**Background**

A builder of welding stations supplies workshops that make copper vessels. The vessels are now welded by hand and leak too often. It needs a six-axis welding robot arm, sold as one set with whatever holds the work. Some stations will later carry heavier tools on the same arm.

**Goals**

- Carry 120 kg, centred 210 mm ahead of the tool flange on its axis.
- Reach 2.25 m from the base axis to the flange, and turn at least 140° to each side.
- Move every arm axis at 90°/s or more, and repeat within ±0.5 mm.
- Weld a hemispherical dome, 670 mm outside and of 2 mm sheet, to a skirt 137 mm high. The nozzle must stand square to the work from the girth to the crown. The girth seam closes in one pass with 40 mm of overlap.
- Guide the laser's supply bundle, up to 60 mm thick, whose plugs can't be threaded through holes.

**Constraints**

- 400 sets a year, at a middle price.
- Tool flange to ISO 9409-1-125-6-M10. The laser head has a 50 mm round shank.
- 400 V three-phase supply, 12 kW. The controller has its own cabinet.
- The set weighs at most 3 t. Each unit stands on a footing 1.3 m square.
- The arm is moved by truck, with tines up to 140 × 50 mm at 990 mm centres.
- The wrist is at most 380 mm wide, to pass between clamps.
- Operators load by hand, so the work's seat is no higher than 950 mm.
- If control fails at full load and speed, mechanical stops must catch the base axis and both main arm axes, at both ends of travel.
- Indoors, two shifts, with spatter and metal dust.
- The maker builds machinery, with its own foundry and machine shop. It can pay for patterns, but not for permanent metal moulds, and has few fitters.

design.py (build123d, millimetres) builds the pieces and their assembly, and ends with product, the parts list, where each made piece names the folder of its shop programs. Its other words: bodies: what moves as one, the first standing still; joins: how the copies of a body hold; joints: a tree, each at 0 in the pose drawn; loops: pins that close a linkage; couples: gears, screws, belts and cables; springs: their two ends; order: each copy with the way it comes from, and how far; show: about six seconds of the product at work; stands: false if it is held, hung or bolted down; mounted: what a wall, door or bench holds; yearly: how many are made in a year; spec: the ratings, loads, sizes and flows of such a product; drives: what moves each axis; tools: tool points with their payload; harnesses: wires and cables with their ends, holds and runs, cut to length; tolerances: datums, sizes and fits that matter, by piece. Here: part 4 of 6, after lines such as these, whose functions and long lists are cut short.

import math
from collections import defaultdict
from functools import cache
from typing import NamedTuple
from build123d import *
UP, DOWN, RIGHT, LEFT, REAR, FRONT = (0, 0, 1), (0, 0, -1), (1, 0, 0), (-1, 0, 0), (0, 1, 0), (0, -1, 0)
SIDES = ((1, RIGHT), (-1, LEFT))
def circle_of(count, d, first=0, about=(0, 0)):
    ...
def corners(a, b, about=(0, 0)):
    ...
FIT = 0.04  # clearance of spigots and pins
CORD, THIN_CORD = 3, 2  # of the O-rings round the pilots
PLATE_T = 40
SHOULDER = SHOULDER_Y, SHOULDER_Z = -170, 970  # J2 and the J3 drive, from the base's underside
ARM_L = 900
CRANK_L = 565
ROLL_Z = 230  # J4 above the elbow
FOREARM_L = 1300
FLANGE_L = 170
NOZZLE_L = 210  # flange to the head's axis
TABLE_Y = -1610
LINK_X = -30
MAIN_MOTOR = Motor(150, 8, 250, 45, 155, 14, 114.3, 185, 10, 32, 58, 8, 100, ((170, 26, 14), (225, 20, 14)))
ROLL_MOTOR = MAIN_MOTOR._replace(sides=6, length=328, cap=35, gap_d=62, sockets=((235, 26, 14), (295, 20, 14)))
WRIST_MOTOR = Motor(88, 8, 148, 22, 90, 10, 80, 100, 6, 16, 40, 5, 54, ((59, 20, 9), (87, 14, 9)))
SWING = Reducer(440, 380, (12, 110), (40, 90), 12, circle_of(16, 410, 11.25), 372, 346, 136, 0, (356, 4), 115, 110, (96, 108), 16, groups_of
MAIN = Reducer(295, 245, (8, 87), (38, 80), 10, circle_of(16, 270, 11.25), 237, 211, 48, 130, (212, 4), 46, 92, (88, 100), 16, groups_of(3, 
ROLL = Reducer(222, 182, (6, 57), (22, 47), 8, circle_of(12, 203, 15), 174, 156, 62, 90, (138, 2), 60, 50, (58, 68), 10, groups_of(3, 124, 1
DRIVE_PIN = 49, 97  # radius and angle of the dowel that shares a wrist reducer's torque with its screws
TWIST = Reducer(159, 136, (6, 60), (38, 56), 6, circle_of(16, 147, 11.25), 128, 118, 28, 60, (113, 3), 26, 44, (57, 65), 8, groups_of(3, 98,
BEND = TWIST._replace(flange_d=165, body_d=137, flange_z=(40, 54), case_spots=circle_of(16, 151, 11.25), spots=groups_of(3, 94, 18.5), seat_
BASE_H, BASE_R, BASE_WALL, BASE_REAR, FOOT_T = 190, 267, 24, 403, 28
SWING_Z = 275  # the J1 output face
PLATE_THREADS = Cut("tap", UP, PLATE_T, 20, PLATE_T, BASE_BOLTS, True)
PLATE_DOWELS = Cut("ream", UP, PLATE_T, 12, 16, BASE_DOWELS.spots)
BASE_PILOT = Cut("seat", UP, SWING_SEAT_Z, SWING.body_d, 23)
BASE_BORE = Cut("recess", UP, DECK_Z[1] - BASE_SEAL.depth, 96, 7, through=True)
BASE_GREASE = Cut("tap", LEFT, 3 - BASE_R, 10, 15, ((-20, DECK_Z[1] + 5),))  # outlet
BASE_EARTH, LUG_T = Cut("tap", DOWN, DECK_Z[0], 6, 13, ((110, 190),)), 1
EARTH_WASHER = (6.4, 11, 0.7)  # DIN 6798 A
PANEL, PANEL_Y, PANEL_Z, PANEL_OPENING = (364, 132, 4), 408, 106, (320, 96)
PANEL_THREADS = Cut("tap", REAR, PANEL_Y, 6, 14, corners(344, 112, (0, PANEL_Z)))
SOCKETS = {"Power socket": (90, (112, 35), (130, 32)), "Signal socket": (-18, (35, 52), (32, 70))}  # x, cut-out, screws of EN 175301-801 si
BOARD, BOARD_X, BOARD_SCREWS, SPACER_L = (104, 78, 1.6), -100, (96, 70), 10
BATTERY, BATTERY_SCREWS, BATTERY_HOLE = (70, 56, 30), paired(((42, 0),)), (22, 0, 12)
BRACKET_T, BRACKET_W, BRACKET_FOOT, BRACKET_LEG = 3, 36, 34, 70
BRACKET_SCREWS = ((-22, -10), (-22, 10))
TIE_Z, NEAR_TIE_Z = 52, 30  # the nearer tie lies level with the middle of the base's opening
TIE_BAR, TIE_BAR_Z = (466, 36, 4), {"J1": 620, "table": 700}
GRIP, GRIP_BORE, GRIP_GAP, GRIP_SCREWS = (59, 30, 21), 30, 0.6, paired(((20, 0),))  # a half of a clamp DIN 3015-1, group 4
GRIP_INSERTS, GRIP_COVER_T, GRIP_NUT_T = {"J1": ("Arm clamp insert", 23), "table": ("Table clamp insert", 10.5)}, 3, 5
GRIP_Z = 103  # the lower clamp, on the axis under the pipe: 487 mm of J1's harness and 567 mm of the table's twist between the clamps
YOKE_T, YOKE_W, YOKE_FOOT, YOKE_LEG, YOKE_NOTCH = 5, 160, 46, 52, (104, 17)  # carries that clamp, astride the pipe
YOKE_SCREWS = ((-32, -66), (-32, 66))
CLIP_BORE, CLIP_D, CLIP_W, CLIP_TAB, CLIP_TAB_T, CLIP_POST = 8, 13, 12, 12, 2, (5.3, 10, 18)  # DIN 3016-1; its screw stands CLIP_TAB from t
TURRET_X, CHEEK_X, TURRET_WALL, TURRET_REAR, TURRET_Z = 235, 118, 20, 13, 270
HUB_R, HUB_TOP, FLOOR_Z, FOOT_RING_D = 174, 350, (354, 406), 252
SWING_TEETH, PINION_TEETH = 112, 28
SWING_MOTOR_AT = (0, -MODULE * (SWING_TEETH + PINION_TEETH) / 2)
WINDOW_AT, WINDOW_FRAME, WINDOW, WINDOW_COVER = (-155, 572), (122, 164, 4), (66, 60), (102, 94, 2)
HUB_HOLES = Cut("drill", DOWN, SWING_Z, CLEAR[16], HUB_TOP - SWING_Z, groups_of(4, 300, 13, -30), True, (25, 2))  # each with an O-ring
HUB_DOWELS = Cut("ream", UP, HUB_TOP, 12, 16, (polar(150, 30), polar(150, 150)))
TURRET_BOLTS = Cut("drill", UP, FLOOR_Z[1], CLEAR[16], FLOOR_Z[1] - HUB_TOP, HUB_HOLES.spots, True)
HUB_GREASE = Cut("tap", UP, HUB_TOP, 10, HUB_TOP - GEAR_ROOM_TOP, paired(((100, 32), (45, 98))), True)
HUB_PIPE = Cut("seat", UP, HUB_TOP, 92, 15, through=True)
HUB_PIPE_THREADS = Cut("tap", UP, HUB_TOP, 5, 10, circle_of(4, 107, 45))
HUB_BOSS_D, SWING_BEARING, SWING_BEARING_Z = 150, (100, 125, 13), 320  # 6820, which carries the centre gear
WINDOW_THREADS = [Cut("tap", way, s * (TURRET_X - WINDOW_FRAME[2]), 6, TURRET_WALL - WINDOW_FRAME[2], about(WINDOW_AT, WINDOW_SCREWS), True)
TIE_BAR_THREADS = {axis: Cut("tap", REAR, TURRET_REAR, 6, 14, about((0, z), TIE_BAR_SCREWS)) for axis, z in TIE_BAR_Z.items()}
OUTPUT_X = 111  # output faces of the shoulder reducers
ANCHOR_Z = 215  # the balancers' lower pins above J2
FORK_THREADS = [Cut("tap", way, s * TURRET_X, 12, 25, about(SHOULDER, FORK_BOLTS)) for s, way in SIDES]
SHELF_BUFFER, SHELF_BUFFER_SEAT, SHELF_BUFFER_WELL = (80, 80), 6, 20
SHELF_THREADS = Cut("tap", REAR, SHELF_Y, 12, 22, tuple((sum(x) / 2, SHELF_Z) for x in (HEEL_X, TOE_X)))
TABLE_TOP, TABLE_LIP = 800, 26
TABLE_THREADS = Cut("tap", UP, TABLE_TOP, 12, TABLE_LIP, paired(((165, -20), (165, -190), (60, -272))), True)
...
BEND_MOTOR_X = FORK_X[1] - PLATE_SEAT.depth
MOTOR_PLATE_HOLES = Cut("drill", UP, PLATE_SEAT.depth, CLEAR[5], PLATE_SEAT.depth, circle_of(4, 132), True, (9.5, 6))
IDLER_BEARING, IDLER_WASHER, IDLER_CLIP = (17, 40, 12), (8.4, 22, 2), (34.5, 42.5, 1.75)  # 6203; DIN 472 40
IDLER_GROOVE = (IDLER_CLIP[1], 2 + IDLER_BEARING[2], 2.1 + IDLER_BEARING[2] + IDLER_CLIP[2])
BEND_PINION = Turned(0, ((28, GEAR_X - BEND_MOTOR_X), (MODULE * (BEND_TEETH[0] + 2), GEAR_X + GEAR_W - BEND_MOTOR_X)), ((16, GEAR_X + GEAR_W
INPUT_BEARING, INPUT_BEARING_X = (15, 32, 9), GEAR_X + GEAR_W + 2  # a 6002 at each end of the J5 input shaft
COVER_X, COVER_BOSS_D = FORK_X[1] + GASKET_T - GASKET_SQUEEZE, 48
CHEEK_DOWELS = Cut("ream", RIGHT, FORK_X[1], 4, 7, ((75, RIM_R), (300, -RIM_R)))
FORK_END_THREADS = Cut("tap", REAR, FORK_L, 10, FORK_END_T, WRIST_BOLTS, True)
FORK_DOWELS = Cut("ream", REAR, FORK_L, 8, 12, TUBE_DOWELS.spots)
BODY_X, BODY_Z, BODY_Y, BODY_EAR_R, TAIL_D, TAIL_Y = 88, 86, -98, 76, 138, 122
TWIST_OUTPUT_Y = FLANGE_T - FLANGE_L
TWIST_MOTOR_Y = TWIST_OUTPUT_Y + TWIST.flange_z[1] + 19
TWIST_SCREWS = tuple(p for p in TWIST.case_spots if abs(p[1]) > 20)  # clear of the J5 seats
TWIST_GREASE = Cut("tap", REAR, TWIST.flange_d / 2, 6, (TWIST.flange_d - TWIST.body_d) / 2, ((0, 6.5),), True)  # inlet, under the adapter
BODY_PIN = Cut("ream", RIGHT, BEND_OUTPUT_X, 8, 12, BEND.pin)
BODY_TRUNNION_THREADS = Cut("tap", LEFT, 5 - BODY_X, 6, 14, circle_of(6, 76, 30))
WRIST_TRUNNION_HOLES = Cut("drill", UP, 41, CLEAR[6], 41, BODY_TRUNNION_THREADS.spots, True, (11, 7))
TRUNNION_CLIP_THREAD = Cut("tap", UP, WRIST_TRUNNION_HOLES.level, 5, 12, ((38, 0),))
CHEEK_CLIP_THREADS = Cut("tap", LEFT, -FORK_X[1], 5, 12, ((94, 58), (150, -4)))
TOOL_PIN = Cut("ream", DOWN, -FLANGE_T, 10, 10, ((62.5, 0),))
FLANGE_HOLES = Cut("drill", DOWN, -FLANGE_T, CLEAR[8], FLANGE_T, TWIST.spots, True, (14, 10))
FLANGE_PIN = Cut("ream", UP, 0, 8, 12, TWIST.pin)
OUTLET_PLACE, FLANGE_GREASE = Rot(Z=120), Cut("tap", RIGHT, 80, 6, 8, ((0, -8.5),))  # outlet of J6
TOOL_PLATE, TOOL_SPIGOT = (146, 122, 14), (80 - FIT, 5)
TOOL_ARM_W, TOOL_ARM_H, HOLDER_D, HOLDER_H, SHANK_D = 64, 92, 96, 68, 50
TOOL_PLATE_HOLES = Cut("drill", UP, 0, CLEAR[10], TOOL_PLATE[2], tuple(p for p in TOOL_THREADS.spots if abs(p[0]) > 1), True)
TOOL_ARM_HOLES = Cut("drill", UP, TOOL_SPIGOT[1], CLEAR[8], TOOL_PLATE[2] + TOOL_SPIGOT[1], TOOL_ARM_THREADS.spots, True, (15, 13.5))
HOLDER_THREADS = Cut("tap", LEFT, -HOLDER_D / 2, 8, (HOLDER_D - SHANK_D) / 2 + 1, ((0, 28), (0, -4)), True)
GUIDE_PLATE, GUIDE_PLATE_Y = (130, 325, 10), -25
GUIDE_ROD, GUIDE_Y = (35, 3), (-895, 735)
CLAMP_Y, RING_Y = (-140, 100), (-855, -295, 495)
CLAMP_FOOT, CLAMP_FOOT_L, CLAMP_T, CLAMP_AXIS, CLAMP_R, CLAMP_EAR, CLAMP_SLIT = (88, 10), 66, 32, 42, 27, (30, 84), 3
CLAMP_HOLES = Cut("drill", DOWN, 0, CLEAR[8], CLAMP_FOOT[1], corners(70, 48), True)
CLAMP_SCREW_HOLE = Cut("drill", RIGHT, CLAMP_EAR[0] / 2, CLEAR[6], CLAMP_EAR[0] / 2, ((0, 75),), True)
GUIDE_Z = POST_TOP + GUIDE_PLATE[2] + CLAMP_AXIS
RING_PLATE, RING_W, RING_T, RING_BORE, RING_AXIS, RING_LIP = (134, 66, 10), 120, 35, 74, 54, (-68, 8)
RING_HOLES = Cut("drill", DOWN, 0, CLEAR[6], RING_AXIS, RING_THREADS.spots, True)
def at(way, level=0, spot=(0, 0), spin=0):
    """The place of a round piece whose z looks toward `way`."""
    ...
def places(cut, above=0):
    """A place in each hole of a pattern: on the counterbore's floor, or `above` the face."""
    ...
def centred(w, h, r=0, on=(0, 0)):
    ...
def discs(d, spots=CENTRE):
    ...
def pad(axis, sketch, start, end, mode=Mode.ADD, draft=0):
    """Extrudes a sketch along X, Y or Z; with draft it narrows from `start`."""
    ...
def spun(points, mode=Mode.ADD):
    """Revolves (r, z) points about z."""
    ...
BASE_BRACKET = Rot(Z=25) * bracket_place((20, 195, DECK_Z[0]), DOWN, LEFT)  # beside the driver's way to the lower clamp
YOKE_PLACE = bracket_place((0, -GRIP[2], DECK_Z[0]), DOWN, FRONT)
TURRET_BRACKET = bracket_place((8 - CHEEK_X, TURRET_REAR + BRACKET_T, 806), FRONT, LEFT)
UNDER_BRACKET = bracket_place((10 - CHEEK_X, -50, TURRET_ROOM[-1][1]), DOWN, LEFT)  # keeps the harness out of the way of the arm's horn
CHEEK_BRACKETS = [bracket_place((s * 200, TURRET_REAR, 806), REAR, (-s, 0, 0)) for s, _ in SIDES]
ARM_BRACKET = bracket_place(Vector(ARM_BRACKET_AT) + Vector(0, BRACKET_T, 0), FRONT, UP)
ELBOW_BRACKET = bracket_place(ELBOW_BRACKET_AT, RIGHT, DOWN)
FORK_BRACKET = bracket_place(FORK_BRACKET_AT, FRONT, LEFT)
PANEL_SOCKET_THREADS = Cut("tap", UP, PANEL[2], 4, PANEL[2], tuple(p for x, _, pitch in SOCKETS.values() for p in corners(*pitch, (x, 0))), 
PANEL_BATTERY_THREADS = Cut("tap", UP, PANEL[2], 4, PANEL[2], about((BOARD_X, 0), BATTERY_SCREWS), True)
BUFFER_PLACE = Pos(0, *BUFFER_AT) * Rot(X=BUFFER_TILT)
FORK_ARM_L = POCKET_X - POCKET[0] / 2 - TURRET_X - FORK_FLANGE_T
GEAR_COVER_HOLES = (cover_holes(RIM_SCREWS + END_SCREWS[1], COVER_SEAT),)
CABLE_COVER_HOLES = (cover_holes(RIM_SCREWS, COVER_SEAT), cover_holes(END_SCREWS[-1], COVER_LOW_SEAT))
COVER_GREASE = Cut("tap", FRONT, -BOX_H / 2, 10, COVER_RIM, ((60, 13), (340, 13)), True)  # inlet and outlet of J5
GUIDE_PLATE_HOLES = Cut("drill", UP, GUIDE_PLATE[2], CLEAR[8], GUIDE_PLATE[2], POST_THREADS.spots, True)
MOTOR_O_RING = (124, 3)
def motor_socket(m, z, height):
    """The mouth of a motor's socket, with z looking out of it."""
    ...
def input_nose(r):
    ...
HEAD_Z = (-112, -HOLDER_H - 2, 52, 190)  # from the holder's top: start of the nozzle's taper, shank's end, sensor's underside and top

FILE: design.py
@cache
def head_collimator():
    z = HEAD_Z[3]
    with BuildPart() as collimator:
        pad("Z", centred(58, 58, 3), z, z + 36)
        spun(((0, z + 36), (39, z + 36), (39, z + 76), (27, z + 118), (27, z + 200), (0, z + 200)))
        revolve(Pos(0, 0, z + 200) * discs(54), Axis((-110, 0, z + 200), FRONT), 24)  # boot of the fibre plug
    return collimator.part


@cache
def dome():
    with BuildPart() as dome:
        with BuildSketch(Plane.XZ):
            Circle(DOME_D / 2)
            Circle(DOME_D / 2 - DOME_T, mode=Mode.SUBTRACT)
            Rectangle(DOME_D, DOME_D, align=Align.MIN, mode=Mode.INTERSECT)
        revolve(axis=Axis.Z)
    return dome.part


# ---- Where each copy sits, what it moves with, and when it goes in
# All cap screws are of class 12.9; all but the earth screws are set with thread locker, and the grease plugs with thread sealant.
# Dowels, wrapped bushes and lip seals are pressed by the oversize that they are sold with, and are drawn at their nominal size

PLACES, BODIES, JOINS, SCREWS = defaultdict(list), defaultdict(list), [], {}
ROBOT, TABLE = Pos(0, 0, PLATE_T), Pos(0, TABLE_Y, 0)
J2 = ROBOT * Pos(0, *SHOULDER)
ARM_PAD = J2 * ARM_BRACKET_TURN
ELBOW = J2 * Pos(0, 0, ARM_L)
J4 = ELBOW * Pos(0, 0, ROLL_Z)
WRIST = J4 * Pos(0, -FOREARM_L, 0)
LINK = J2 * Pos(LINK_X, CRANK_L, 0)
TOOL = WRIST * at(REAR, -FLANGE_L)
HOLDER = WRIST * Pos(0, -FLANGE_L - NOZZLE_L, 0)
FLIP = Rot(X=180)
PANEL_PLACE = at(REAR, PANEL_Y, (0, PANEL_Z))
SWING_MOTOR_PLACE = at(UP, HUB_TOP, SWING_MOTOR_AT)
MOTORS = {"J1": (MAIN_MOTOR, ROBOT * SWING_MOTOR_PLACE), "J2": (MAIN_MOTOR, J2 * at(LEFT, -SHOULDER_MOTOR_X)), "J3": (MAIN_MOTOR, J2 * at(RIGHT, SHOULDER_MOTOR_X)),
          "J4": (ROLL_MOTOR, J4 * at(REAR, CASE_Y[1], ROLL_MOTOR_AT, 180)), "J5": (WRIST_MOTOR, WRIST * at(LEFT, BEND_MOTOR_X, BEND_MOTOR_AT)),
          "J6": (WRIST_MOTOR, WRIST * at(REAR, TWIST_MOTOR_Y, spin=180)), "table": (MAIN_MOTOR, TABLE * SWING_MOTOR_PLACE)}
MOTOR_NAMES = {MAIN_MOTOR: "Main motor", ROLL_MOTOR: "J4 motor", WRIST_MOTOR: "Wrist motor"}
MOTOR_COPIES, CLAMPS = {}, {}


def fit(piece, body, *where):
    """Places copies of a piece on a body, and gives their names."""
    names = [f"{piece}-{len(PLACES[piece]) + k + 1}" for k in range(len(where))]
    PLACES[piece] += where
    BODIES[body] += names
    return names


def put(copies, way, travel):
    return {"put": copies, "from": way, "travel": travel}


def z_of(place):
    return tuple(round(v, 6) for v in Plane(place).z_dir)


def screw(piece, size, body, frame, seats, path=()):
    """The step that drives a set of cap screws."""
    SCREWS[piece] = size
    where = [frame * seat for seat in seats]
    names = fit(piece, body, *where)
    return {"put": names, "path": path} if path else put(names, z_of(where[0]), size[1] + 10)


def on_face(spots, z):
    return [Pos(*spot, z) for spot in spots]


def join(how, copies, to):
    JOINS.extend([copy, to, how] for copy in copies)
    return copies


def bearing(piece, place, inner, outer):
    """inner, outer: the body of each ring, and the copy that it is pressed on or into, if any."""
    rings = []
    for side, (body, seat) in (("inner", inner), ("outer", outer)):
        ring = fit(f"{piece} {side} ring", body, place)
        rings += join("press", ring, seat) if seat else ring
    return rings


def dowels(body, frame, cut, host):
    """A round pin and a relieved one, which leaves their distance free."""
    first, second = (frame * p for p in places(cut, 1 - cut.depth if cut.depth < 16 else -15))
    toward = (second.inverse() * first).position
    pins = fit(f"Dowel {cut.d}", body, first) + fit(f"Diamond pin {cut.d}", body, second * Rot(Z=math.degrees(math.atan2(toward.Y, toward.X))))
    return put(join("press", pins, host), z_of(first), 30)


def drive_pin(body, frame, cut, host):
    """A relieved pin that bears round the axis only."""
    place = frame * places(cut, 1 - cut.depth)[0] * Rot(Z=DRIVE_PIN[1])
    return put(join("press", fit(f"Diamond pin {cut.d}", body, place), host), z_of(place), 40)


END_WASHERS = {5: (5.3, 22, 2), 8: (8.4, 42, 3), 10: (10.5, 42, 4)}
END_SCREW_L = {5: 12, 8: 20, 10: 20}


def retain(size, body, face, washer=""):
    """A washer and screw on a shaft's end."""
    return [put(fit(washer or f"End washer M{size}", body, face), z_of(face), 15),
            screw(f"End screw M{size}, thread lock", (size, END_SCREW_L[size]), body, face, [Pos(Z=END_WASHERS[size][2])])]


def pilot_ring(body, frame, pilot, cord):
    """Lays the O-ring into the gland round a pilot."""
    place = frame * places(pilot, -0.4 * cord)[0]
    return put(fit(f"O-ring {pilot.d}", body, place), z_of(place), 60)


def motor(axis, body, teeth=0):
    """A servo motor; with a pinion, its rotor is turned half a tooth into mesh."""
    m, place = MOTORS[axis]
    name = MOTOR_NAMES[m]
    MOTOR_COPIES[axis] = fit(f"{name} stator", body, place) + fit(f"{name} rotor", f"{axis} rotor", place * Rot(Z=180 / teeth if teeth else 0))
    return MOTOR_COPIES[axis] + [copy for part in ("brake", "encoder", "cap") for copy in fit(f"{name} {part}", body, place)]


def motor_o_ring(axis, body):
    place = MOTORS[axis][1]
    return put(fit("Motor O-ring", body, place * Pos(Z=0.4 * MOTOR_O_RING[1])), z_of(place * FLIP), 80)


def geared_motor(axis, body):
    """A large motor with its seal and pinion, built aside."""
    shaft = MOTORS[axis][1] * Rot(Z=180 / PINION_TEETH) * FLIP
    return {"group": f"{axis} motor", "steps": [{"put": motor(axis, body, PINION_TEETH)}, motor_o_ring(axis, body), put(fit("Motor pinion", f"{axis} rotor", shaft), z_of(shaft), 70),
                                                *retain(8, f"{axis} rotor", shaft * Pos(Z=PINION.outside[-1][1]))]}


def motor_screws(axis, body):
    m, place = MOTORS[axis]
    name, size = ("Wrist motor screw", (6, 18)) if m is WRIST_MOTOR else ("Shoulder motor screw", (10, 70)) if axis in ("J2", "J3") else ("Motor screw", (10, 30))
    return screw(name, size, body, place, on_face(circle_of(4, m.circle, 45), m.flange_t))


def input_gear_on(axis, piece):
    """A reducer's input gear, drawn onto its motor's shaft."""
    m, place = MOTORS[axis]
    r, motor_z, draw = ((TWIST, TWIST_MOTOR_Y - TWIST_OUTPUT_Y, ("J6 draw screw, thread lock", (5, 35))) if m is WRIST_MOTOR else
                        (MAIN, SHOULDER_MOTOR_X - OUTPUT_X, ("Draw screw, thread lock", (8, 40))))
    return [put(fit(piece, f"{axis} rotor", place * Pos(Z=-motor_z)), z_of(place * FLIP), 70), screw(*draw, f"{axis} rotor", place * FLIP, [Pos(Z=motor_z - input_nose(r))])]


def reducer(name, r, place, fixed, turning, drive=(), spin=0):
    """A reducer with the O-ring in its output face, built aside. drive: piece and body of an input that runs in it."""
    unit = fit(f"{name} case", fixed, place) + fit(f"{name} carrier", turning, place * Rot(Z=spin)) + (fit(*drive, place) if drive else [])
    seal = fit(f"O-ring {r.o_ring[0]}", turning, place * Pos(Z=0.4 * r.o_ring[1]))
    return {"group": f"{turning} reducer", "steps": [{"put": unit}, put(seal, z_of(place * FLIP), 40)]}


def cable_bracket(body, place, behind=False, path=()):
    """behind: its leg reaches past the face that it is screwed to."""
    seats = [Pos(*spot, 0) * FLIP if behind else Pos(*spot, BRACKET_T) for spot in BRACKET_SCREWS]
    bracket = fit("Cable bracket", body, place)
    return [{"put": bracket, "path": path} if path else put(bracket, z_of(place * seats[0]), 80), screw("Sheet screw, thread lock", (6, 12), body, place, seats)]


def harness_clamps(axis, origin, body):
    """They close on the laid harness, under the pipe and on the tie bar."""
    steps = []
    for name, on, frame, path in (("yoke", "ground", origin * at(REAR, 0, (0, GRIP_Z)), [[0, 70, 0], [30, 0, 0], [0, 410, 0]]),  # through the panel's opening
                                  ("bar", body, origin * at(REAR, TURRET_REAR - GRIP[2], (0, TIE_BAR_Z[axis])), [[0, 0, -50], [0, 300, 0]])):
        insert = fit(GRIP_INSERTS[axis][0], on, frame * at(REAR, -GRIP[1] / 2))
        halves = [put(fit("Harness clamp half", on, place), z_of(place), 40) for place in (frame, frame * FLIP)]
        join("clamp", [half["put"][0] for half in halves], insert[0])
        plate, side, under_head = ("Clamp cover plate", frame, GRIP_COVER_T) if name == "yoke" else ("Clamp nut plate", frame * FLIP, TIE_BAR[2])
        steps += [{"group": f"{axis} {name} clamp", "steps": [{"put": insert}, *halves, put(fit(plate, on, side * Pos(Z=GRIP[2])), z_of(side), 20)]},
                  {"put": [f"@{axis} {name} clamp"], "path": path}, screw("Harness clamp screw", (6, 50), on, frame, on_face(GRIP_SCREWS, GRIP[2] + under_head), [[0, 480, 0]])]
        CLAMPS[axis, name] = insert[0], frame, UP
    return steps

def cable_clips():
    steps = []
    on_cheek = [WRIST * place * Rot(Z=-90) for place in places(CHEEK_CLIP_THREADS)]
    on_trunnion = WRIST * at(LEFT, BODY_TRUNNION_THREADS.level) * places(TRUNNION_CLIP_THREAD)[0]
    for name, body, seat in (("trunnion", "wrist", on_trunnion), ("cheek", "forearm", on_cheek[0]), ("tail", "forearm", on_cheek[1])):
        kind = ("Short clip screw, thread lock", (5, 12))
        if name != "tail":
            steps.append(put(fit("Clip post", body, seat), LEFT, 20))
            kind, seat = ("Clip screw, thread lock", (5, 30)), seat * Pos(Z=CLIP_POST[2])
        clip = fit("Cable clip", body, seat)
        steps += [put(clip, LEFT, 40), screw(*kind, body, seat, [Pos(Z=CLIP_TAB_T)])]
        CLAMPS["J5", name] = clip[0], seat * Pos(CLIP_TAB, 0, CLIP_D / 2), z_of(seat * at(REAR))
    return steps


def earth_screw(body, frame, thread):
    """It clamps a ring terminal on bare metal."""
    seat = frame * places(thread, LUG_T)[0]
    return [put(fit("Earth lock washer", body, seat), z_of(seat), 15), screw("Earth screw", (6, 12), body, seat, [Pos(Z=EARTH_WASHER[2])])]


def base_group(axis, origin):
    return {"group": f"{axis} base", "steps": [{"put": fit("Base", "ground", origin)}, *cable_bracket("ground", origin * BASE_BRACKET),
                                               *earth_screw("ground", origin, BASE_EARTH), put(fit("Clamp yoke", "ground", origin * YOKE_PLACE), DOWN, 150),
                                               screw("Yoke screw, thread lock", (6, 16), "ground", origin * YOKE_PLACE, on_face(YOKE_SCREWS, YOKE_T)),
                                               put(fit("Grease plug", "ground", *(origin * p for p in places(BASE_GREASE, -1))), LEFT, 20)]}


def swing_axis(axis, origin, base, piece, body):
    """The drive of J1 or of the table, from the seal in the base to the motor."""
    unit = origin * at(DOWN, SWING_Z)
    casting, pipe = fit("Swing hub", body, origin), fit("J1 cable pipe", body, origin * Pos(Z=HUB_TOP))
    gear = origin * Pos(Z=SWING_GEAR_Z)
    wheel = fit("J1 centre gear", f"{axis} input", gear)
    dog = [put(join("press", fit("Stop dog", body, origin * Pos(*HUB_DOG.spots[0], TURRET_Z)), casting[0]), DOWN, 70),
           screw("Dog screw, thread lock", (8, 25), body, origin, places(HUB_DOG_HOLE))] if axis == "J1" else []
    steps = [put(join("press", fit("J1 pipe seal", "ground", origin * Pos(Z=BASE_BORE.level)), base), UP, 140),
             pilot_ring("ground", origin, BASE_PILOT, CORD),
             reducer("J1 reducer", SWING, unit, "ground", body, ("J1 reducer input sleeve", f"{axis} input"), 90), put([f"@{body} reducer"], UP, 130),
             screw("J1 case screw", (12, 60), "ground", origin, on_face(SWING.case_spots, SWING_Z - SWING.flange_z[0] - SWING.sunk)),
             put(wheel, UP, 30), screw("Centre gear screw", (6, 30), f"{axis} input", gear, places(SWING_GEAR_HOLES)),
             put(bearing("J1 gear bearing", origin * Pos(Z=SWING_BEARING_Z), (f"{axis} input", wheel[0]), (body, None)), UP, 20),  # shrunk on warm
             {"group": body, "steps": [{"put": casting}, *dog,
                                       put(fit("O-ring 20", body, *(origin * p for p in places(HUB_HOLES, HUB_HOLES.head[1] / 2))), DOWN, 20)]},
             put([f"@{body}"], UP, 80), dowels(body, origin, HUB_DOWELS, casting[0]),
             {"group": f"{axis} pipe", "steps": [{"put": pipe}, *(put(join("snap", fit("Cable bush", body, origin * at(way, HUB_TOP + z)), pipe[0]), way, 30)
                                                                  for way, z in ((DOWN, SWING_PIPE.start), (UP, SWING_PIPE_HOLES.level)))]},
             pilot_ring(body, origin, HUB_PIPE, THIN_CORD), put([f"@{axis} pipe"], UP, 250), screw("Pipe screw", (5, 14), body, origin, places(HUB_PIPE_THREADS, 6)),
             put(fit("Grease plug", body, *(origin * p for p in places(HUB_GREASE))), UP, 20),
             put(fit(piece, body, origin), UP, 120), screw("J1 output screw", (16, 160), body, origin, places(TURRET_BOLTS), [[0, 0, 295], [0, 450, 0]]),
             geared_motor(axis, body), {"put": [f"@{axis} motor"], "path": [[0, 0, 148], [0, 450, 0]]}, motor_screws(axis, body),  # through the open rear
             put(fit("Tie bar", body, origin * at(REAR, TURRET_REAR, (0, TIE_BAR_Z[axis]))), REAR, 40),
             screw("Sheet screw, thread lock", (6, 12), body, origin, places(TIE_BAR_THREADS[axis], TIE_BAR[2]))]
    for cut in WINDOW_THREADS:
        steps += [put(fit("Window cover", body, origin * at(cut.way, cut.level, WINDOW_AT)), cut.way, 20), screw("Sheet screw, thread lock", (6, 12), body, origin, places(cut, WINDOW_COVER[2]))]
    return steps


def overrun_stop():
    block = ROBOT * STOP_PLACE * Pos(Z=STOP_Z)
    cups = [put(join("press", fit("Stop cup", "ground", block * place), "Stop block-1"), z_of(block * place), 15) for place in CUP_PLACES]
    return [{"group": "stop", "steps": [{"put": fit("Stop block", "ground", block)}, *cups]},
            put(["@stop"], z_of(block * at(REAR)), 130), screw("Stop block screw", (12, 40), "ground", block, places(STOP_HOLES))]


def connector_panel(axis, origin):
    panel = origin * PANEL_PLACE
    board = panel * Pos(BOARD_X, 0, -SPACER_L) * FLIP
    return [{"group": f"{axis} panel", "steps": [
                {"put": fit("Connector panel", "ground", panel)},
                *(put(fit(name, "ground", panel * Pos(x, 0, PANEL[2])), REAR, 30) for name, (x, *_) in SOCKETS.items()),
                put(fit("Battery box", "ground", panel * Pos(BOARD_X, 0, PANEL[2])), REAR, 30),
                screw("Socket screw", (4, 8), "ground", panel, places(PANEL_SOCKET_THREADS, 4) + places(PANEL_BATTERY_THREADS, 4)),
                put(fit("Board spacer", "ground", *(board * p for p in on_face(corners(*BOARD_SCREWS), -SPACER_L))), FRONT, 20),
                put(fit("Encoder board", "ground", board), FRONT, 30), screw("Board screw", (3, 16), "ground", board, on_face(corners(*BOARD_SCREWS), BOARD[2]))]},
            {"put": [f"@{axis} panel"], "path": [[0, 32, 0], [0, 20, 20], [0, 120, 0]]}, screw("Sheet screw, thread lock", (6, 12), "ground", origin, places(PANEL_THREADS, PANEL[2]))]


def buffers(body, *seats):
    return [step for seat in seats for step in (put(fit("Stop buffer", body, seat), z_of(seat), 30), put(fit("Buffer screw", body, seat * Pos(Z=4)), z_of(seat), 30))]


def shoulder():
    stub = J2 * at(LEFT, CRANK_X[0])
    steps = [*buffers("turret", ROBOT * BUFFER_PLACE), put(fit("Shelf buffer", "turret", *(ROBOT * seat for seat in places(SHELF_THREADS))), REAR, 300),
             screw("Shelf buffer screw, thread lock", (12, 25), "turret", ROBOT, places(SHELF_THREADS, SHELF_BUFFER_SEAT)),
             put(join("press", fit("Buffer cap", "turret", ROBOT * places(SHELF_THREADS, SHELF_BUFFER[1])[0]), "Shelf buffer-1"), REAR, 30),
             {"group": "crank", "steps": [{"put": fit("Crank", "crank", J2)}, put(join("press", fit("Crank stub", "crank", stub), "Crank-1"), LEFT, 40),
                                          put(bearing("Hub bearing", stub * Pos(Z=4), ("crank", "Crank stub-1"), ("lower arm", None)), LEFT, 40)]},
             {"group": "arms", "steps": [
                 {"put": fit("Lower arm", "lower arm", J2)}, *cable_bracket("lower arm", ARM_PAD * ARM_BRACKET, True), *earth_screw("lower arm", ARM_PAD, ARM_EARTH),
                 *buffers("lower arm", *(J2 * seat for seat in (*places(ARM_BUFFER_THREAD), *TAIL_BUFFERS))), put(["@crank"], RIGHT, 220)]},
             put(["@arms"], UP, 420), *cable_bracket("turret", ROBOT * TURRET_BRACKET, True),
             *(step for place in CHEEK_BRACKETS for step in cable_bracket("turret", ROBOT * place)),
             *cable_bracket("turret", ROBOT * UNDER_BRACKET, path=[[0, 0, -20], [0, 300, 0]])]
    inlets = J2 * CRANK_INLET_PLACE * places(CRANK_GREASE, -1)[0], J2 * places(ARM_GREASE, -1)[0]
    for (s, way), axis, body, inlet in zip(SIDES, ("J3", "J2"), ("crank", "lower arm"), inlets):
        unit = J2 * at(way, s * OUTPUT_X)
        adapter = unit * Pos(Z=MAIN.flange_z[1]) * Rot(Z=90 - 90 * s)  # drain down
        steps += [reducer("Main reducer", MAIN, unit, "turret", body), put([f"@{body} reducer"], way, 140),
                  screw("Main output screw", (16, 90), body, unit, on_face(MAIN.spots, MAIN.seat_z)),
                  put(fit(f"O-ring {MAIN.body_d}", "turret", adapter * Pos(Z=0.4 * THIN_CORD)), way, 60),
                  put(fit("Shoulder adapter", "turret", adapter), way, 60), screw("Main case screw", (10, 90), "turret", adapter, places(ADAPTER_HOLES)),
                  put(fit("Grease plug", "turret", *(adapter * p for p in places(ADAPTER_GREASE))), way, 20), put(fit("Grease plug", body, inlet), z_of(inlet), 20),
                  put(fit("Spacer O-ring", "turret", adapter * Pos(Z=ADAPTER_T - 0.4 * THIN_CORD)), way, 20), put(fit("Motor spacer", "turret", adapter * Pos(Z=ADAPTER_T)), way, 30),
                  {"group": f"{axis} motor", "steps": [{"put": motor(axis, "turret")}, motor_o_ring(axis, "turret"), *input_gear_on(axis, "Main reducer input gear")]},
                  put([f"@{axis} motor"], way, 80), motor_screws(axis, "turret"),
                  put(join("press", fit("Balancer pin", "turret", J2 * at(way, s * TURRET_X, (0, ANCHOR_Z))), "Turret-1"), way, 70)]
    return steps + [dowels("crank", J2, CRANK_DOWELS, "Crank-1"), put(fit("Counterweight", "crank", J2), REAR, 40),
                    screw("Counterweight screw", (16, 130), "crank", J2, places(CRANK_END_THREADS, WEIGHT_HOLES.depth))]


def elbow():
    housing, trunnions = [{"put": fit("Elbow housing", "elbow", ELBOW)}, *cable_bracket("elbow", ELBOW * ELBOW_BRACKET)], []
    for s, way in SIDES:
        seal, seat = (ELBOW * at(way, s * x) for x in (ELBOW_X - ELBOW_SEAL[2], ELBOW_BEARING_X - ELBOW_BEARING[2]))
        place = ELBOW * at(way, s * EAR_BOSS_X)
        housing += [put(join("press", fit("Bearing cap", "elbow", seat * Pos(Z=-ELBOW_CAP_SEATS[0].depth)), "Elbow housing-1"), way, 60),
                    put(bearing("Elbow bearing", seat, ("lower arm", None), ("elbow", "Elbow housing-1")), way, 50),
                    put(join("press", fit("Elbow seal", "elbow", seal), "Elbow housing-1"), way, 30)]
        trunnions += [put(fit("Trunnion shim", "lower arm", place), way, 20), put(fit("Elbow trunnion", "lower arm", place), way, 120),
                      screw("Trunnion screw, thread lock", (10, 30), "lower arm", place, places(TRUNNION_HOLES))]
    housing.append(put(fit("Small grease plug", "elbow", *(ELBOW * p for p in places(ELBOW_GREASE))), DOWN, 15))
    ends = (("crank", "Lower link pin", LINK, J2 * places(WEIGHT_BORE)[0], -WEIGHT_BORE.depth),
            ("elbow", "Upper link pin", LINK * Pos(Z=ARM_L), ELBOW * places(TAIL_BORE)[0], UPPER_PIN.start))
    link, pins = [{"put": fit("Link bar", "link", LINK)}], []
    for body, pin, eye, head, end in ends:
        link.append(put(bearing("Link bearing", eye * at(RIGHT, -LINK_BEARING[2] / 2), (body, None), ("link", "Link bar-1")), RIGHT, 60))
        link += [put(join("press", fit("Thrust washer", "link", eye * at(way, s * LINK_W / 2)), "Link bar-1"), way, 20) for s, way in SIDES]
        pins += [put(fit(pin, body, head), RIGHT, 400), *retain(10, body, head * Pos(Z=end) * FLIP)]
    join("press", ["Upper link pin-1"], "Elbow housing-1")
    plugs = [put(join("press", fit("Hole plug", "crank", J2 * at(way, s * WEIGHT_X, (CRANK_L, 0))), "Counterweight-1"), way, 30) for s, way in SIDES]
    return [{"group": "elbow", "steps": housing}, put(["@elbow"], UP, 200), *trunnions,
            {"group": "link", "steps": link}, {"put": ["@link"], "path": [[0, 25, 0], [0, 260, 130]]}, *pins, *plugs]


def tilting_body():
    # The flanges of J6 are too narrow for O-rings: their faces and through threads get liquid gasket, which no join names
    unit = WRIST * at(REAR, TWIST_OUTPUT_Y)
    outlet = unit * OUTLET_PLACE * places(FLANGE_GREASE, -0.5)[0]
    return {"group": "tilting body", "steps": [
        {"put": fit("Tilting body", "wrist", WRIST)}, put(join("press", fit("Hole plug", "wrist", WRIST * at(REAR, TAIL_Y)), "Tilting body-1"), REAR, 30),
        {"group": "J6 motor", "steps": [{"put": fit("J6 adapter", "wrist", unit * Pos(Z=TWIST.flange_z[1]))}, put(motor("J6", "wrist"), REAR, 60), motor_screws("J6", "wrist"),
                                        *input_gear_on("J6", "J6 reducer input gear")]},
        put(["@J6 motor"], FRONT, 220), put(fit("Small grease plug", "wrist", unit * Pos(Z=TWIST.flange_z[1]) * places(TWIST_GREASE, -0.5)[0]), DOWN, 20),
        drive_pin("wrist", WRIST, BODY_PIN, "Tilting body-1"),
        reducer("J6 reducer", TWIST, unit, "wrist", "flange"), put(["@flange reducer"], FRONT, 60),
        screw("J6 case screw", (6, 50), "wrist", unit, [p * FLIP for p in on_face(TWIST_SCREWS, TWIST.flange_z[0])]),
        {"group": "flange", "steps": [{"put": fit("Tool flange", "flange", unit)}, drive_pin("flange", unit, FLANGE_PIN, "Tool flange-1"),
                                      put(fit("Small grease plug", "flange", outlet), z_of(outlet), 15)]},
        put(["@flange"], FRONT, 20), screw("Tool flange screw", (8, 25), "flange", unit, places(FLANGE_HOLES))]}


def wrist():
    # Liquid gasket also seals the J5 case, motor plate and motor
    unit, plate = WRIST * at(RIGHT, BEND_OUTPUT_X), WRIST * at(RIGHT, BEND_MOTOR_X, BEND_MOTOR_AT)
    shaft = MOTORS["J5"][1] * Rot(Z=180 / BEND_TEETH[0]) * FLIP
    trunnion, wheel = WRIST * at(LEFT, BODY_TRUNNION_THREADS.level), WRIST * at(RIGHT, GEAR_X)
    drive = reducer("J5 reducer", BEND, unit, "forearm", "wrist", ("J5 reducer input shaft", "J5 input"))
    drive["steps"].append(put(bearing("J5 input bearing", unit * FLIP, ("J5 input", "J5 reducer input shaft-1"), ("wrist", None)), LEFT, 20))
    join("glue", ["Fork bearing outer ring-1"], "Wrist fork-1")
    join("glue", ["J5 input bearing inner ring-2"], "J5 reducer input shaft-1")
    steps = [{"put": fit("Wrist fork", "forearm", WRIST)}, tilting_body(), put(["@tilting body"], FRONT, 240), drive, put(["@wrist reducer"], RIGHT, 80),
             screw("J5 case screw", (6, 25), "forearm", unit, on_face(BEND.case_spots, BEND.flange_z[1])),
             screw("J5 output screw", (8, 60), "wrist", unit, on_face(BEND.spots, BEND.seat_z)),
             {"group": "trunnion", "steps": [
                 {"put": fit("Wrist trunnion", "wrist", trunnion)}, put(bearing("Fork bearing", WRIST * at(RIGHT, -FORK_X[1]), ("wrist", "Wrist trunnion-1"), ("forearm", None)), RIGHT, 50),
                 put(join("snap", fit("Wrist cable bush", "wrist", trunnion * Pos(Z=WRIST_TRUNNION_HOLES.level)), "Wrist trunnion-1"), LEFT, 30)]},
             put(["@trunnion"], LEFT, 50), screw("Wrist trunnion screw", (6, 45), "wrist", trunnion, places(WRIST_TRUNNION_HOLES)),
             {"group": "J5 motor", "steps": [{"put": fit("J5 motor plate", "forearm", plate)}, put(motor("J5", "forearm", BEND_TEETH[0]), LEFT, 60), motor_screws("J5", "forearm")]},
             put(["@J5 motor"], RIGHT, 200), screw("Motor plate screw", (5, 16), "forearm", plate, places(MOTOR_PLATE_HOLES)),
             put(fit("J5 pinion", "J5 rotor", shaft), RIGHT, 50), *retain(5, "J5 rotor", shaft * Pos(Z=BEND_PINION.outside[-1][1])),
             put(fit("J5 gear", "J5 input", wheel), RIGHT, 40), put(bearing("J5 input bearing", WRIST * at(RIGHT, INPUT_BEARING_X), ("J5 input", None), ("forearm", None)), RIGHT, 20),
             dowels("forearm", WRIST, CHEEK_DOWELS, "Wrist fork-1")]
    for k, y in enumerate(IDLER_Y, 1):
        body, gear = f"J5 idler {k}", WRIST * at(RIGHT, GEAR_X, (y, 0), 180 / BEND_TEETH[1] * (k == 1))
        face = gear * Pos(Z=IDLER_GROOVE[1])
        steps += [{"group": body, "steps": [{"put": fit("J5 idler gear", body, gear)},
                                            put(bearing("Idler bearing", gear * Pos(Z=2), ("forearm", f"Idler stud-{k}"), (body, f"J5 idler gear-{k}")), RIGHT, 25),
                                            put(join("snap", fit("Idler circlip", body, face), f"J5 idler gear-{k}"), RIGHT, 15),
                                            put(fit("Idler stud", "forearm", WRIST * at(RIGHT, FORK_X[1], (y, 0))), LEFT, 20)]},
                  put([f"@{body}"], RIGHT, 30), put(fit("Idler washer", "forearm", face), RIGHT, 15),
                  screw("Idler screw, thread lock", (8, 55), "forearm", face, [Pos(Z=IDLER_WASHER[2])])]
    return steps + cable_clips() + cable_bracket("forearm", WRIST * FORK_BRACKET, True)


def forearm():
    spindle, unit, gear = J4 * at(REAR, SPINDLE_Y), J4 * at(REAR, ROLL_OUTPUT_Y), J4 * at(REAR, ROLL_GEAR_Y)
    pipe = unit * Pos(Z=-27)
    return [dowels("elbow", ELBOW, LEDGE_DOWELS, "Elbow housing-1"),
            put(fit("J4 housing", "elbow", ELBOW), UP, 80), screw("J4 housing screw", (12, 150), "elbow", ELBOW, places(BARREL_HOLES)),
            put(bearing("J4 bearing", J4 * at(REAR, ROLL_BEARING_Y), ("forearm", "J4 spindle-1"), ("elbow", "J4 housing-1")), FRONT, 100),
            put(join("press", fit("J4 seal", "elbow", J4 * at(REAR, BARREL_Y[0])), "J4 housing-1"), FRONT, 50),
            {"group": "forearm", "steps": [
                *wrist(), dowels("forearm", WRIST, FORK_DOWELS, "Wrist fork-1"),
                put(fit("Forearm tube", "forearm", J4), REAR, 90),
                *({"put": fit("Wrist screw washer", "forearm", WRIST * seat), "path": [[0, 80, 0], [-x, 0, -z], [0, 0, -TUBE_D]]}  # through the hand hole
                  for seat, (x, z) in zip(places(FORK_END_THREADS, TUBE_HOLES.depth), WRIST_BOLTS)),
                screw("Wrist screw", (10, 45), "forearm", WRIST, places(FORK_END_THREADS, TUBE_HOLES.depth + WRIST_WASHER[2])),
                {"group": "spindle", "steps": [{"put": fit("J4 spindle", "forearm", spindle)}, put(join("press", fit("J4 cable pipe", "forearm", pipe), "J4 spindle-1"), REAR, 40),
                                               put(join("snap", fit("J4 cable bush", "forearm", pipe * FLIP), "J4 cable pipe-1"), FRONT, 160)]},
                put(["@spindle"], REAR, 20), screw("Spindle screw", (10, 35), "forearm", spindle, places(SPINDLE_HOLES))]},
            put(["@forearm"], FRONT, 400), put(fit("J4 lock nut", "forearm", spindle * Pos(Z=ROLL_NUT_Z)), REAR, 260), pilot_ring("elbow", ELBOW, ROLL_PILOT, CORD),
            reducer("J4 reducer", ROLL, unit, "elbow", "forearm", ("J4 reducer input sleeve", "J4 input")), put(["@forearm reducer"], REAR, 230),
            screw("J4 output screw", (10, 60), "forearm", unit, on_face(ROLL.spots, ROLL.seat_z)),
            screw("J4 case screw", (8, 40), "elbow", unit, on_face(ROLL.case_spots, ROLL.flange_z[1])),
            put(fit("Grease plug", "elbow", *(ELBOW * p for p in places(BARREL_GREASE))), LEFT, 20),
            {"group": "J4 gear", "steps": [{"put": fit("J4 centre gear", "J4 input", gear)},
                                           put(bearing("J4 gear bearing", J4 * at(REAR, CASE_WALL_Y), ("J4 input", "J4 centre gear-1"), ("elbow", None)), REAR, 20)]},
            put(["@J4 gear"], REAR, 130), screw("J4 gear screw", (6, 80), "J4 input", gear, places(ROLL_GEAR_HOLES)),
            {"group": "gear case", "steps": [
                {"put": fit("J4 gear case", "elbow", J4)},
                put(join("press", fit("J4 pipe seal", "elbow", J4 * at(FRONT, CASE_Y[1])), "J4 gear case-1"), REAR, 20),
                put(fit("Grease plug", "elbow", *(J4 * p for p in places(CASE_GREASE))), REAR, 20)]},
            pilot_ring("elbow", ELBOW, ROLL_MOUTH, CORD), put(["@gear case"], REAR, 150), screw("Gear case screw", (6, 40), "elbow", ELBOW, places(BARREL_THREADS, CASE_LUG_L)),
            put(join("snap", fit("J4 cable bush", "forearm", pipe * Pos(Z=ROLL_PIPE_L)), "J4 cable pipe-1"), REAR, 30),
            geared_motor("J4", "elbow"), put(["@J4 motor"], REAR, 90), motor_screws("J4", "elbow")]


def balancer(k, s, way):
    top = ELBOW * Pos(s * BALANCER_X, 0, 0) * Rot(Z=90 - 90 * s)
    eye, can, rod = top * Pos(Z=ANCHOR_Z - ARM_L), f"balancer {k}", f"balancer rod {k}"
    washers = [step for body, frame in (("lower arm", ELBOW), ("turret", J2 * Pos(Z=ANCHOR_Z))) for step in retain(10, body, frame * at(way, s * PIVOT_X[1]), "Pivot washer")]
    return [{"group": can, "steps": [
                {"put": fit("Balancer tube", can, top * Pos(Z=CAN_Z[0] + CAN_END_T))},
                {"group": f"balancer lid {k}", "steps": [{"put": fit("Balancer lid", can, top * Pos(Z=CAN_Z[1]))},
                                                         put(join("weld", fit("Balancer lug", can, top), f"Balancer lid-{k}"), UP, 20),  # MAG fillet
                                                         put(fit("Jacking screw", can, *(top * p for p in places(JACK_THREADS, CAN_Z[1]))), UP, 40)]},
                put([f"@balancer lid {k}"], UP, 30),
                put(bearing("Pivot bearing", top * at(RIGHT), ("lower arm", None), (can, f"Balancer lug-{k}")), way, 40),
                {"group": rod, "steps": [{"put": fit("Balancer rod", rod, top * Pos(Z=ROD_Z))}, put(fit("Balancer piston", rod, top * Pos(Z=PISTON_Z)), UP, 60),
                                         put(fit("Piston nut", rod, top * Pos(Z=PISTON_Z + PISTON.outside[-1][1])), UP, 30),
                                         {"put": fit("Piston guide band", rod, top * Pos(Z=PISTON_Z + PISTON_GROOVE[1])), "in_place": "wound"}]},  # one turn of tape
                put([f"@{rod}"], DOWN, 540), put(fit("Balancer spring", can, top * Pos(Z=PISTON_Z - SPRING_L)), DOWN, 540),
                {"group": f"balancer cap {k}", "steps": [{"put": fit("Balancer cap", can, top * Pos(Z=CAN_Z[0]))},
                                                         put(join("press", fit("Balancer bush", can, top * Pos(Z=CAN_Z[0] + WIPER[2] + 2)), f"Balancer cap-{k}"), DOWN, 40),
                                                         put(join("press", fit("Rod wiper", can, top * at(DOWN, CAN_Z[0] + WIPER[2])), f"Balancer cap-{k}"), DOWN, 20)]},
                put([f"@balancer cap {k}"], DOWN, 100),  # screwed home under a press; lid, cap and eye are set with high-strength thread locker
                put(fit("Balancer eye", rod, eye), DOWN, 40), put(bearing("Pivot bearing", eye * at(RIGHT), ("turret", None), (rod, f"Balancer eye-{k}")), way, 40)]},
            put([f"@{can}"], way, 60), *washers]  # stretched to its pins by the jacking screws, which are then backed off flush


def fork_pocket(k, s, way):
    flange = J2 * at(RIGHT, s * (TURRET_X + FORK_FLANGE_T / 2) - FORK_FLANGE_T / 2)
    arm = J2 * Pos(s * (TURRET_X + FORK_FLANGE_T + FORK_ARM_L / 2), 0, FORK_ARM_Z)
    return [{"group": f"fork pocket {k}", "steps": [
                {"put": fit("Fork flange", "turret", flange)}, put(join("weld", fit("Fork arm", "turret", arm), f"Fork flange-{k}"), way, 20),  # MAG fillets
                put(join("weld", fit("Fork pocket", "turret", ROBOT * Pos(s * POCKET_X, 0, SHOULDER_Z + POCKET_Z)), f"Fork arm-{k}"), way, 20)]},
            put([f"@fork pocket {k}"], way, 360), screw("Fork pocket screw", (12, 40), "turret", ROBOT, places(FORK_THREADS[k - 1], FORK_FLANGE_T))]

def cheek_covers():
    steps = []
    for (s, way), name, holes in zip(SIDES, ("Gear cover", "Cable cover"), (GEAR_COVER_HOLES, CABLE_COVER_HOLES)):
        face = WRIST * at(way, s * FORK_X[1])
        cover = face * Pos(Z=GASKET_T - GASKET_SQUEEZE)
        steps += [put(fit(f"{name} gasket", "forearm", face), way, 60), put(fit(name, "forearm", cover), way, 60),
                  *(screw(*kind, "forearm", cover, places(cut)) for cut, kind in zip(holes, (("Cover screw", (4, 40)), ("Short cover screw", (4, 16)))))]
    return steps + [put(fit("Grease plug", "forearm", *(WRIST * at(RIGHT, COVER_X) * p for p in places(COVER_GREASE))), DOWN, 20),
                    put(fit("Hand hole cover", "forearm", J4 * Pos(Z=HATCH_Z[0] - HATCH_T)), DOWN, 20),
                    screw("Hand hole screw, thread lock", (5, 12), "forearm", J4, places(HATCH_THREADS, HATCH_T))]


def laser_head():
    head = HOLDER * Pos(Z=TOOL_ARM_H / 2)
    return [put(join("press", fit("Diamond pin 10", "flange", TOOL * Pos(*TOOL_PIN.spots[0], TOOL_PIN.depth - 0.5) * FLIP), "Tool flange-1"), FRONT, 20),
            {"group": "bracket", "steps": [{"put": fit("Tool plate", "flange", TOOL)}, put(fit("Tool arm", "flange", HOLDER), FRONT, 20),
                                           screw("Tool arm screw, thread lock", (8, 25), "flange", TOOL, places(TOOL_ARM_HOLES))]},
            put(["@bracket"], FRONT, 30), screw("Tool screw", (10, 25), "flange", TOOL, [p * FLIP for p in places(TOOL_PLATE_HOLES, -TOOL_PLATE[2])]),
            put([copy for part in ("optics", "nozzle", "sensor block", "collimator") for copy in fit(f"Laser head {part}", "flange", head)], UP, 160),
            put(fit("Head set screw", "flange", *(HOLDER * p for p in places(HOLDER_THREADS, 25 - (HOLDER_D - SHANK_D + FIT) / 2))), LEFT, 35)]


def cable_guide():
    plate = ELBOW * Pos(Z=POST_TOP)
    steps = [put(fit("Guide plate", "elbow", plate), UP, 20), screw("Guide screw", (8, 20), "elbow", plate, places(GUIDE_PLATE_HOLES))]
    stands = [plate * Pos(0, y, GUIDE_PLATE[2]) for y in CLAMP_Y]
    riders = [ELBOW * Pos(0, y, GUIDE_Z + CLAMP_AXIS) * FLIP for y in RING_Y]
    feet = places(CLAMP_HOLES._replace(way=UP), CLAMP_FOOT[1])
    for clamp in stands:
        steps += [put(join("clamp", fit("Rod clamp", "elbow", clamp), "Guide rod-1"), UP, 20), screw("Guide screw", (8, 20), "elbow", clamp, feet)]
    steps.append(put(fit("Guide rod", "elbow", ELBOW * at(REAR, 0, (0, GUIDE_Z))), REAR, 1050))
    for clamp, y in zip(riders[::-1], RING_Y[::-1]):
        seat = clamp * FLIP
        lower = seat * Pos(Z=RING_PLATE[2])
        steps += [{"group": f"ring at {y}", "steps": [{"put": fit("Ring cap", "elbow", lower * Pos(Z=RING_AXIS))}, put(fit("Guide ring", "elbow", lower), DOWN, 20),
                                                      put(fit("Ring plate", "elbow", seat), DOWN, 20), screw("Ring screw", (6, 80), "elbow", seat, places(RING_HOLES)),
                                                      put(join("clamp", fit("Rod clamp", "elbow", clamp), "Guide rod-1"), DOWN, 20), screw("Guide screw", (8, 20), "elbow", clamp, feet)]},
                  put([f"@ring at {y}"], REAR if y > 0 else FRONT, GUIDE_Y[1] - y + 30 if y > 0 else y - GUIDE_Y[0] + 30)]
    steps += [put(join("press", fit("Rod plug", "elbow", ELBOW * at(way, y, (0, GUIDE_Z))), "Guide rod-1"), way, 20) for way, y in zip((FRONT, REAR), GUIDE_Y)]
    return steps + [screw("Clamp screw", (6, 30), "elbow", clamp, places(CLAMP_SCREW_HOLE)) for clamp in stands + riders]


ORDER = [base_group("table", TABLE), {"put": ["@table base"]}, *swing_axis("table", TABLE, "Base-1", "Table body", "table"),
         *harness_clamps("table", TABLE, "table"), *connector_panel("table", TABLE), dowels("table", TABLE, TABLE_DOWELS, "Table body-1"),
         put(fit("Table disc", "table", TABLE * Pos(Z=TABLE_TOP)), UP, 40), screw("Disc screw", (12, 40), "table", TABLE, places(TABLE_THREADS, DISC_T)),
         put(fit("Seat ring", "table", TABLE * Pos(Z=TABLE_TOP + DISC_T)), UP, 40),
         put(fit("Work locator", "table", *(TABLE * p for p in on_face(LOCATORS, SEAT_Z))), UP, 30),
         screw("Locator screw", (8, 35), "table", TABLE, on_face(LOCATORS, SEAT_Z + LOCATOR.inside[0][1])),
         put(fit("Floor plate", "ground", Pos()), UP, 50), dowels("ground", Pos(), PLATE_DOWELS, "Floor plate-1"),
         base_group("J1", ROBOT), put(["@J1 base"], UP, 40), screw("Base screw", (20, 60), "ground", Pos(), places(PLATE_THREADS, FOOT_T)),
         *swing_axis("J1", ROBOT, "Base-2", "Turret", "turret"), *overrun_stop(), *shoulder(), *elbow(), *forearm(), *harness_clamps("J1", ROBOT, "turret"),
         *(step for k, side in enumerate(SIDES, 1) for step in balancer(k, *side)),
         *connector_panel("J1", ROBOT), *cheek_covers(),
         *(step for k, side in enumerate(SIDES, 1) for step in fork_pocket(k, *side)), *cable_guide(), *laser_head(),
         put(join("rests", fit("Dome skirt", "table", TABLE * Pos(Z=SEAT_Z)), "Seat ring-1"), UP, 60),
         put(join("rests", fit("Dome", "table", TABLE * Pos(Z=SEAT_Z + DOME_SKIRT)), "Dome skirt-1"), UP, 60)]  # it comes tacked to its skirt


# ---- Wiring
# The controller, with its servo drivers, brake outputs, contactors and stop button, stands in a cabinet of its own and ends at the two sockets.
#   400 V, three phases for each motor, from its driver, which is fused and limits the current, through the power socket: J1, J2, J3 and table 14 A, J4 8 A, J5 and J6 5 A.
#   24 V, 1 A for each brake, from its brake output, beside the motor's phases. The stop button drops the drivers and these outputs.
#   5 V, 0.6 A through the signal socket and the board's fuse to the encoders; each sends on one pair of its screened cable.
#   4.5 V from the battery box through the board's second fuse and a diode keeps the encoders' counts; the controller reads the cells' voltage, and warns.
#   Each encoder's screen has a pin of its own from the motor to the socket; the board's screws bond the screens to the earthed base.
# Phases, earth and brake are loose fine-stranded PTFE wires, which bear 1100 degrees of twist a metre; J1 and the table ask 330.
# They lie in braid inside the earthed castings, and in a closed sleeve wherever they can be touched.
# The wrist's motors come with leads, whose plugs lie over the forearm's hand hole.
# The laser head's fibre, gas hose and sensor lead come with the laser, through the guide rings, and are left off

POWER_WIRES = {MAIN_MOTOR: ("M23 8", "M17 8", 4, 14), ROLL_MOTOR: ("M23 8", "M17 8", 2.5, 8), WRIST_MOTOR: ("M17 7", "M12 8", 0.75, 5)}  # plugs, mm2, amps
WRIST_PLUGS, WRIST_PLUG_AT = {"J6 encoder": -36, "J6 power": -12, "J5 encoder": 12, "J5 power": 36}, (-712, -30)  # x; y and z from the J4 axis


def xyz(place, *offset):
    return [round(v, 1) for v in (place * Pos(*offset or (0, 0, 0))).position]


def led(frame, *points):
    return [xyz(frame, *p) for p in points]


def copy_at(piece, place):
    return f"{piece}-{[xyz(p) for p in PLACES[piece]].index(xyz(place)) + 1}"


def tie(bracket, bundle, along, z=TIE_Z):
    return {"tie": copy_at("Cable bracket", bracket), "at": xyz(bracket, bundle / 2 + 0.5, 0, z), "along": along}


def earth_end(frame, thread, out):
    name = copy_at("Earth screw", frame * places(thread, LUG_T + EARTH_WASHER[2])[0])
    return {"on": name, "by": "ring M6", "at": xyz(frame * places(thread)[0]), "out": out, "row": z_of(frame * at(thread.way)), "after": name}


def board_on(panel):
    return copy_at("Encoder board", panel * Pos(BOARD_X, 0, -SPACER_L))


def battery_lead(name, origin):
    panel = origin * PANEL_PLACE
    box = panel * Pos(BOARD_X, 0, PANEL[2])
    return {"name": name, "after": board_on(panel),
            "ends": {"backup": {"board": board_on(panel), "ref": "J8"},
                     "cells": {"on": copy_at("Battery box", box), "by": "lead", "at": xyz(box, *BATTERY_HOLE[:2], -PANEL[2] - 1), "out": FRONT, "row": UP, "pitch": 2}},
            "wires": [["BAT", "cells.1", "backup.1", "AWG24 red", 0.01], ["GND", "cells.2", "backup.2", "AWG24 black", 0.01]],
            "runs": [["cells", 100, *led(box, (45, 0, -10), (62, 0, -24), (52, 0, -40)), "backup"]]}


def clamped(axis, name):
    copy, place, along = CLAMPS[axis, name]
    return {"by": copy, "at": xyz(place), "along": along}


def braided(*via):
    return {"via": via, "cover": "braid"}


def sleeved(*via):
    return {"via": via, "cover": "sleeve"}


def power_wires(axis, end, pin=0):
    """From the pins after `pin` of that end to the motor."""
    *_, mm2, amps = POWER_WIRES[MOTORS[axis][0]]
    pair = 0.75 if mm2 > 1 else 0.34
    cores = (("U", mm2, "brown", amps), ("V", mm2, "black", amps), ("W", mm2, "grey", amps), ("PE", mm2, "green-yellow", 0), ("BK+", pair, "red", 1), ("BK-", pair, "blue", 1))
    return [[f"{axis} {net}", f"{end}.{pin + n}", f"{axis} power.{n}", f"{size} mm2 PTFE flex 600 V {colour}", load] for n, (net, size, colour, load) in enumerate(cores, 1)]


def encoder_cable(axis, k, end):
    """From that end to the k-th motor."""
    signals = (("+5V", "red", 0.1), ("GND", "black", 0.1), (f"D{k}+", "white", 0.02), (f"D{k}-", "brown", 0.02), ("VBAT", "orange", 0.01), ("GND", "blue", 0.01), ("SCREEN", "clear", 0))
    return {"kind": "6x0.14 screened torsion robot cable, 360 degrees a metre, twisted pairs", "d": 4.8, "from": end, "to": f"{axis} encoder",
            "cores": [[net, str(n), str(n), *rest] for n, (net, *rest) in enumerate(signals, 1)]}


def motor_ends(axis):
    """Name, plug and mouth of a motor's two connections."""
    m, place = MOTORS[axis]
    return [(f"{axis} {kind}", plug, place * motor_socket(m, z, h)) for kind, plug, (z, _, h) in zip(("power", "encoder"), POWER_WIRES[m], m.sockets)]


def wrist_plug(end, plug, out, other):
    return {"by": plug, "body": "forearm", "at": xyz(J4, WRIST_PLUGS[end], *WRIST_PLUG_AT), "out": out, "mates": other, "keyed": "coding of the insert"}


def wrist_leads():
    ends, cables, wires = {}, [], []
    for k, axis in ((5, "J5"), (6, "J6")):
        for end, plug, mouth in motor_ends(axis):
            ends[end] = {"on": MOTOR_COPIES[axis][0], "by": "lead", "at": xyz(mouth), "out": z_of(mouth)}
            ends[f"{end} plug"] = wrist_plug(end, plug, FRONT, f"Arm.{end}")
            if "power" in end:
                ends[end]["pins"] = {str(n): xyz(mouth, *spot, 0) for n, spot in enumerate(circle_of(6, 3.4), 1)}
        wires += power_wires(axis, f"{axis} power plug")
        cables.append(encoder_cable(axis, k, f"{axis} encoder plug"))
    holds = {"fork": tie(WRIST * FORK_BRACKET, CLIP_BORE, FRONT)} | {name: clamped("J5", name) for name in ("trunnion", "cheek", "tail")}
    spiral = led(WRIST, (-148, 0, 58), (-148, -58, 0), (-147, 0, -68), (-146, 90, -74), (-145, 165, 0))
    return {"name": "Wrist", "after": holds["fork"]["tie"], "ends": ends, "holds": holds, "cables": cables, "wires": wires,
            "runs": [braided("J5 power plug", 190, "J5 power"), ["J5 encoder plug", 200, "J5 encoder"], braided("J6 power plug", 96, "fork"), ["J6 encoder plug", 115, "fork"],
                     braided("trunnion", 575, *spiral, "cheek", 160, *led(WRIST, (-132, 62, 40), (-127, 92, 10)), "tail", 345, *led(WRIST, (-112, 265, 4), (-82, 340, 0)), "fork"),
                     braided("J6 power", 175, *led(WRIST, (-110, -14, -6), (-140, 2, -26), (-148, 30, -32)), "trunnion"),
                     ["J6 encoder", 175, *led(WRIST, (-108, 0, 0), (-140, 5, -24), (-148, 30, -30)), "trunnion"]]}
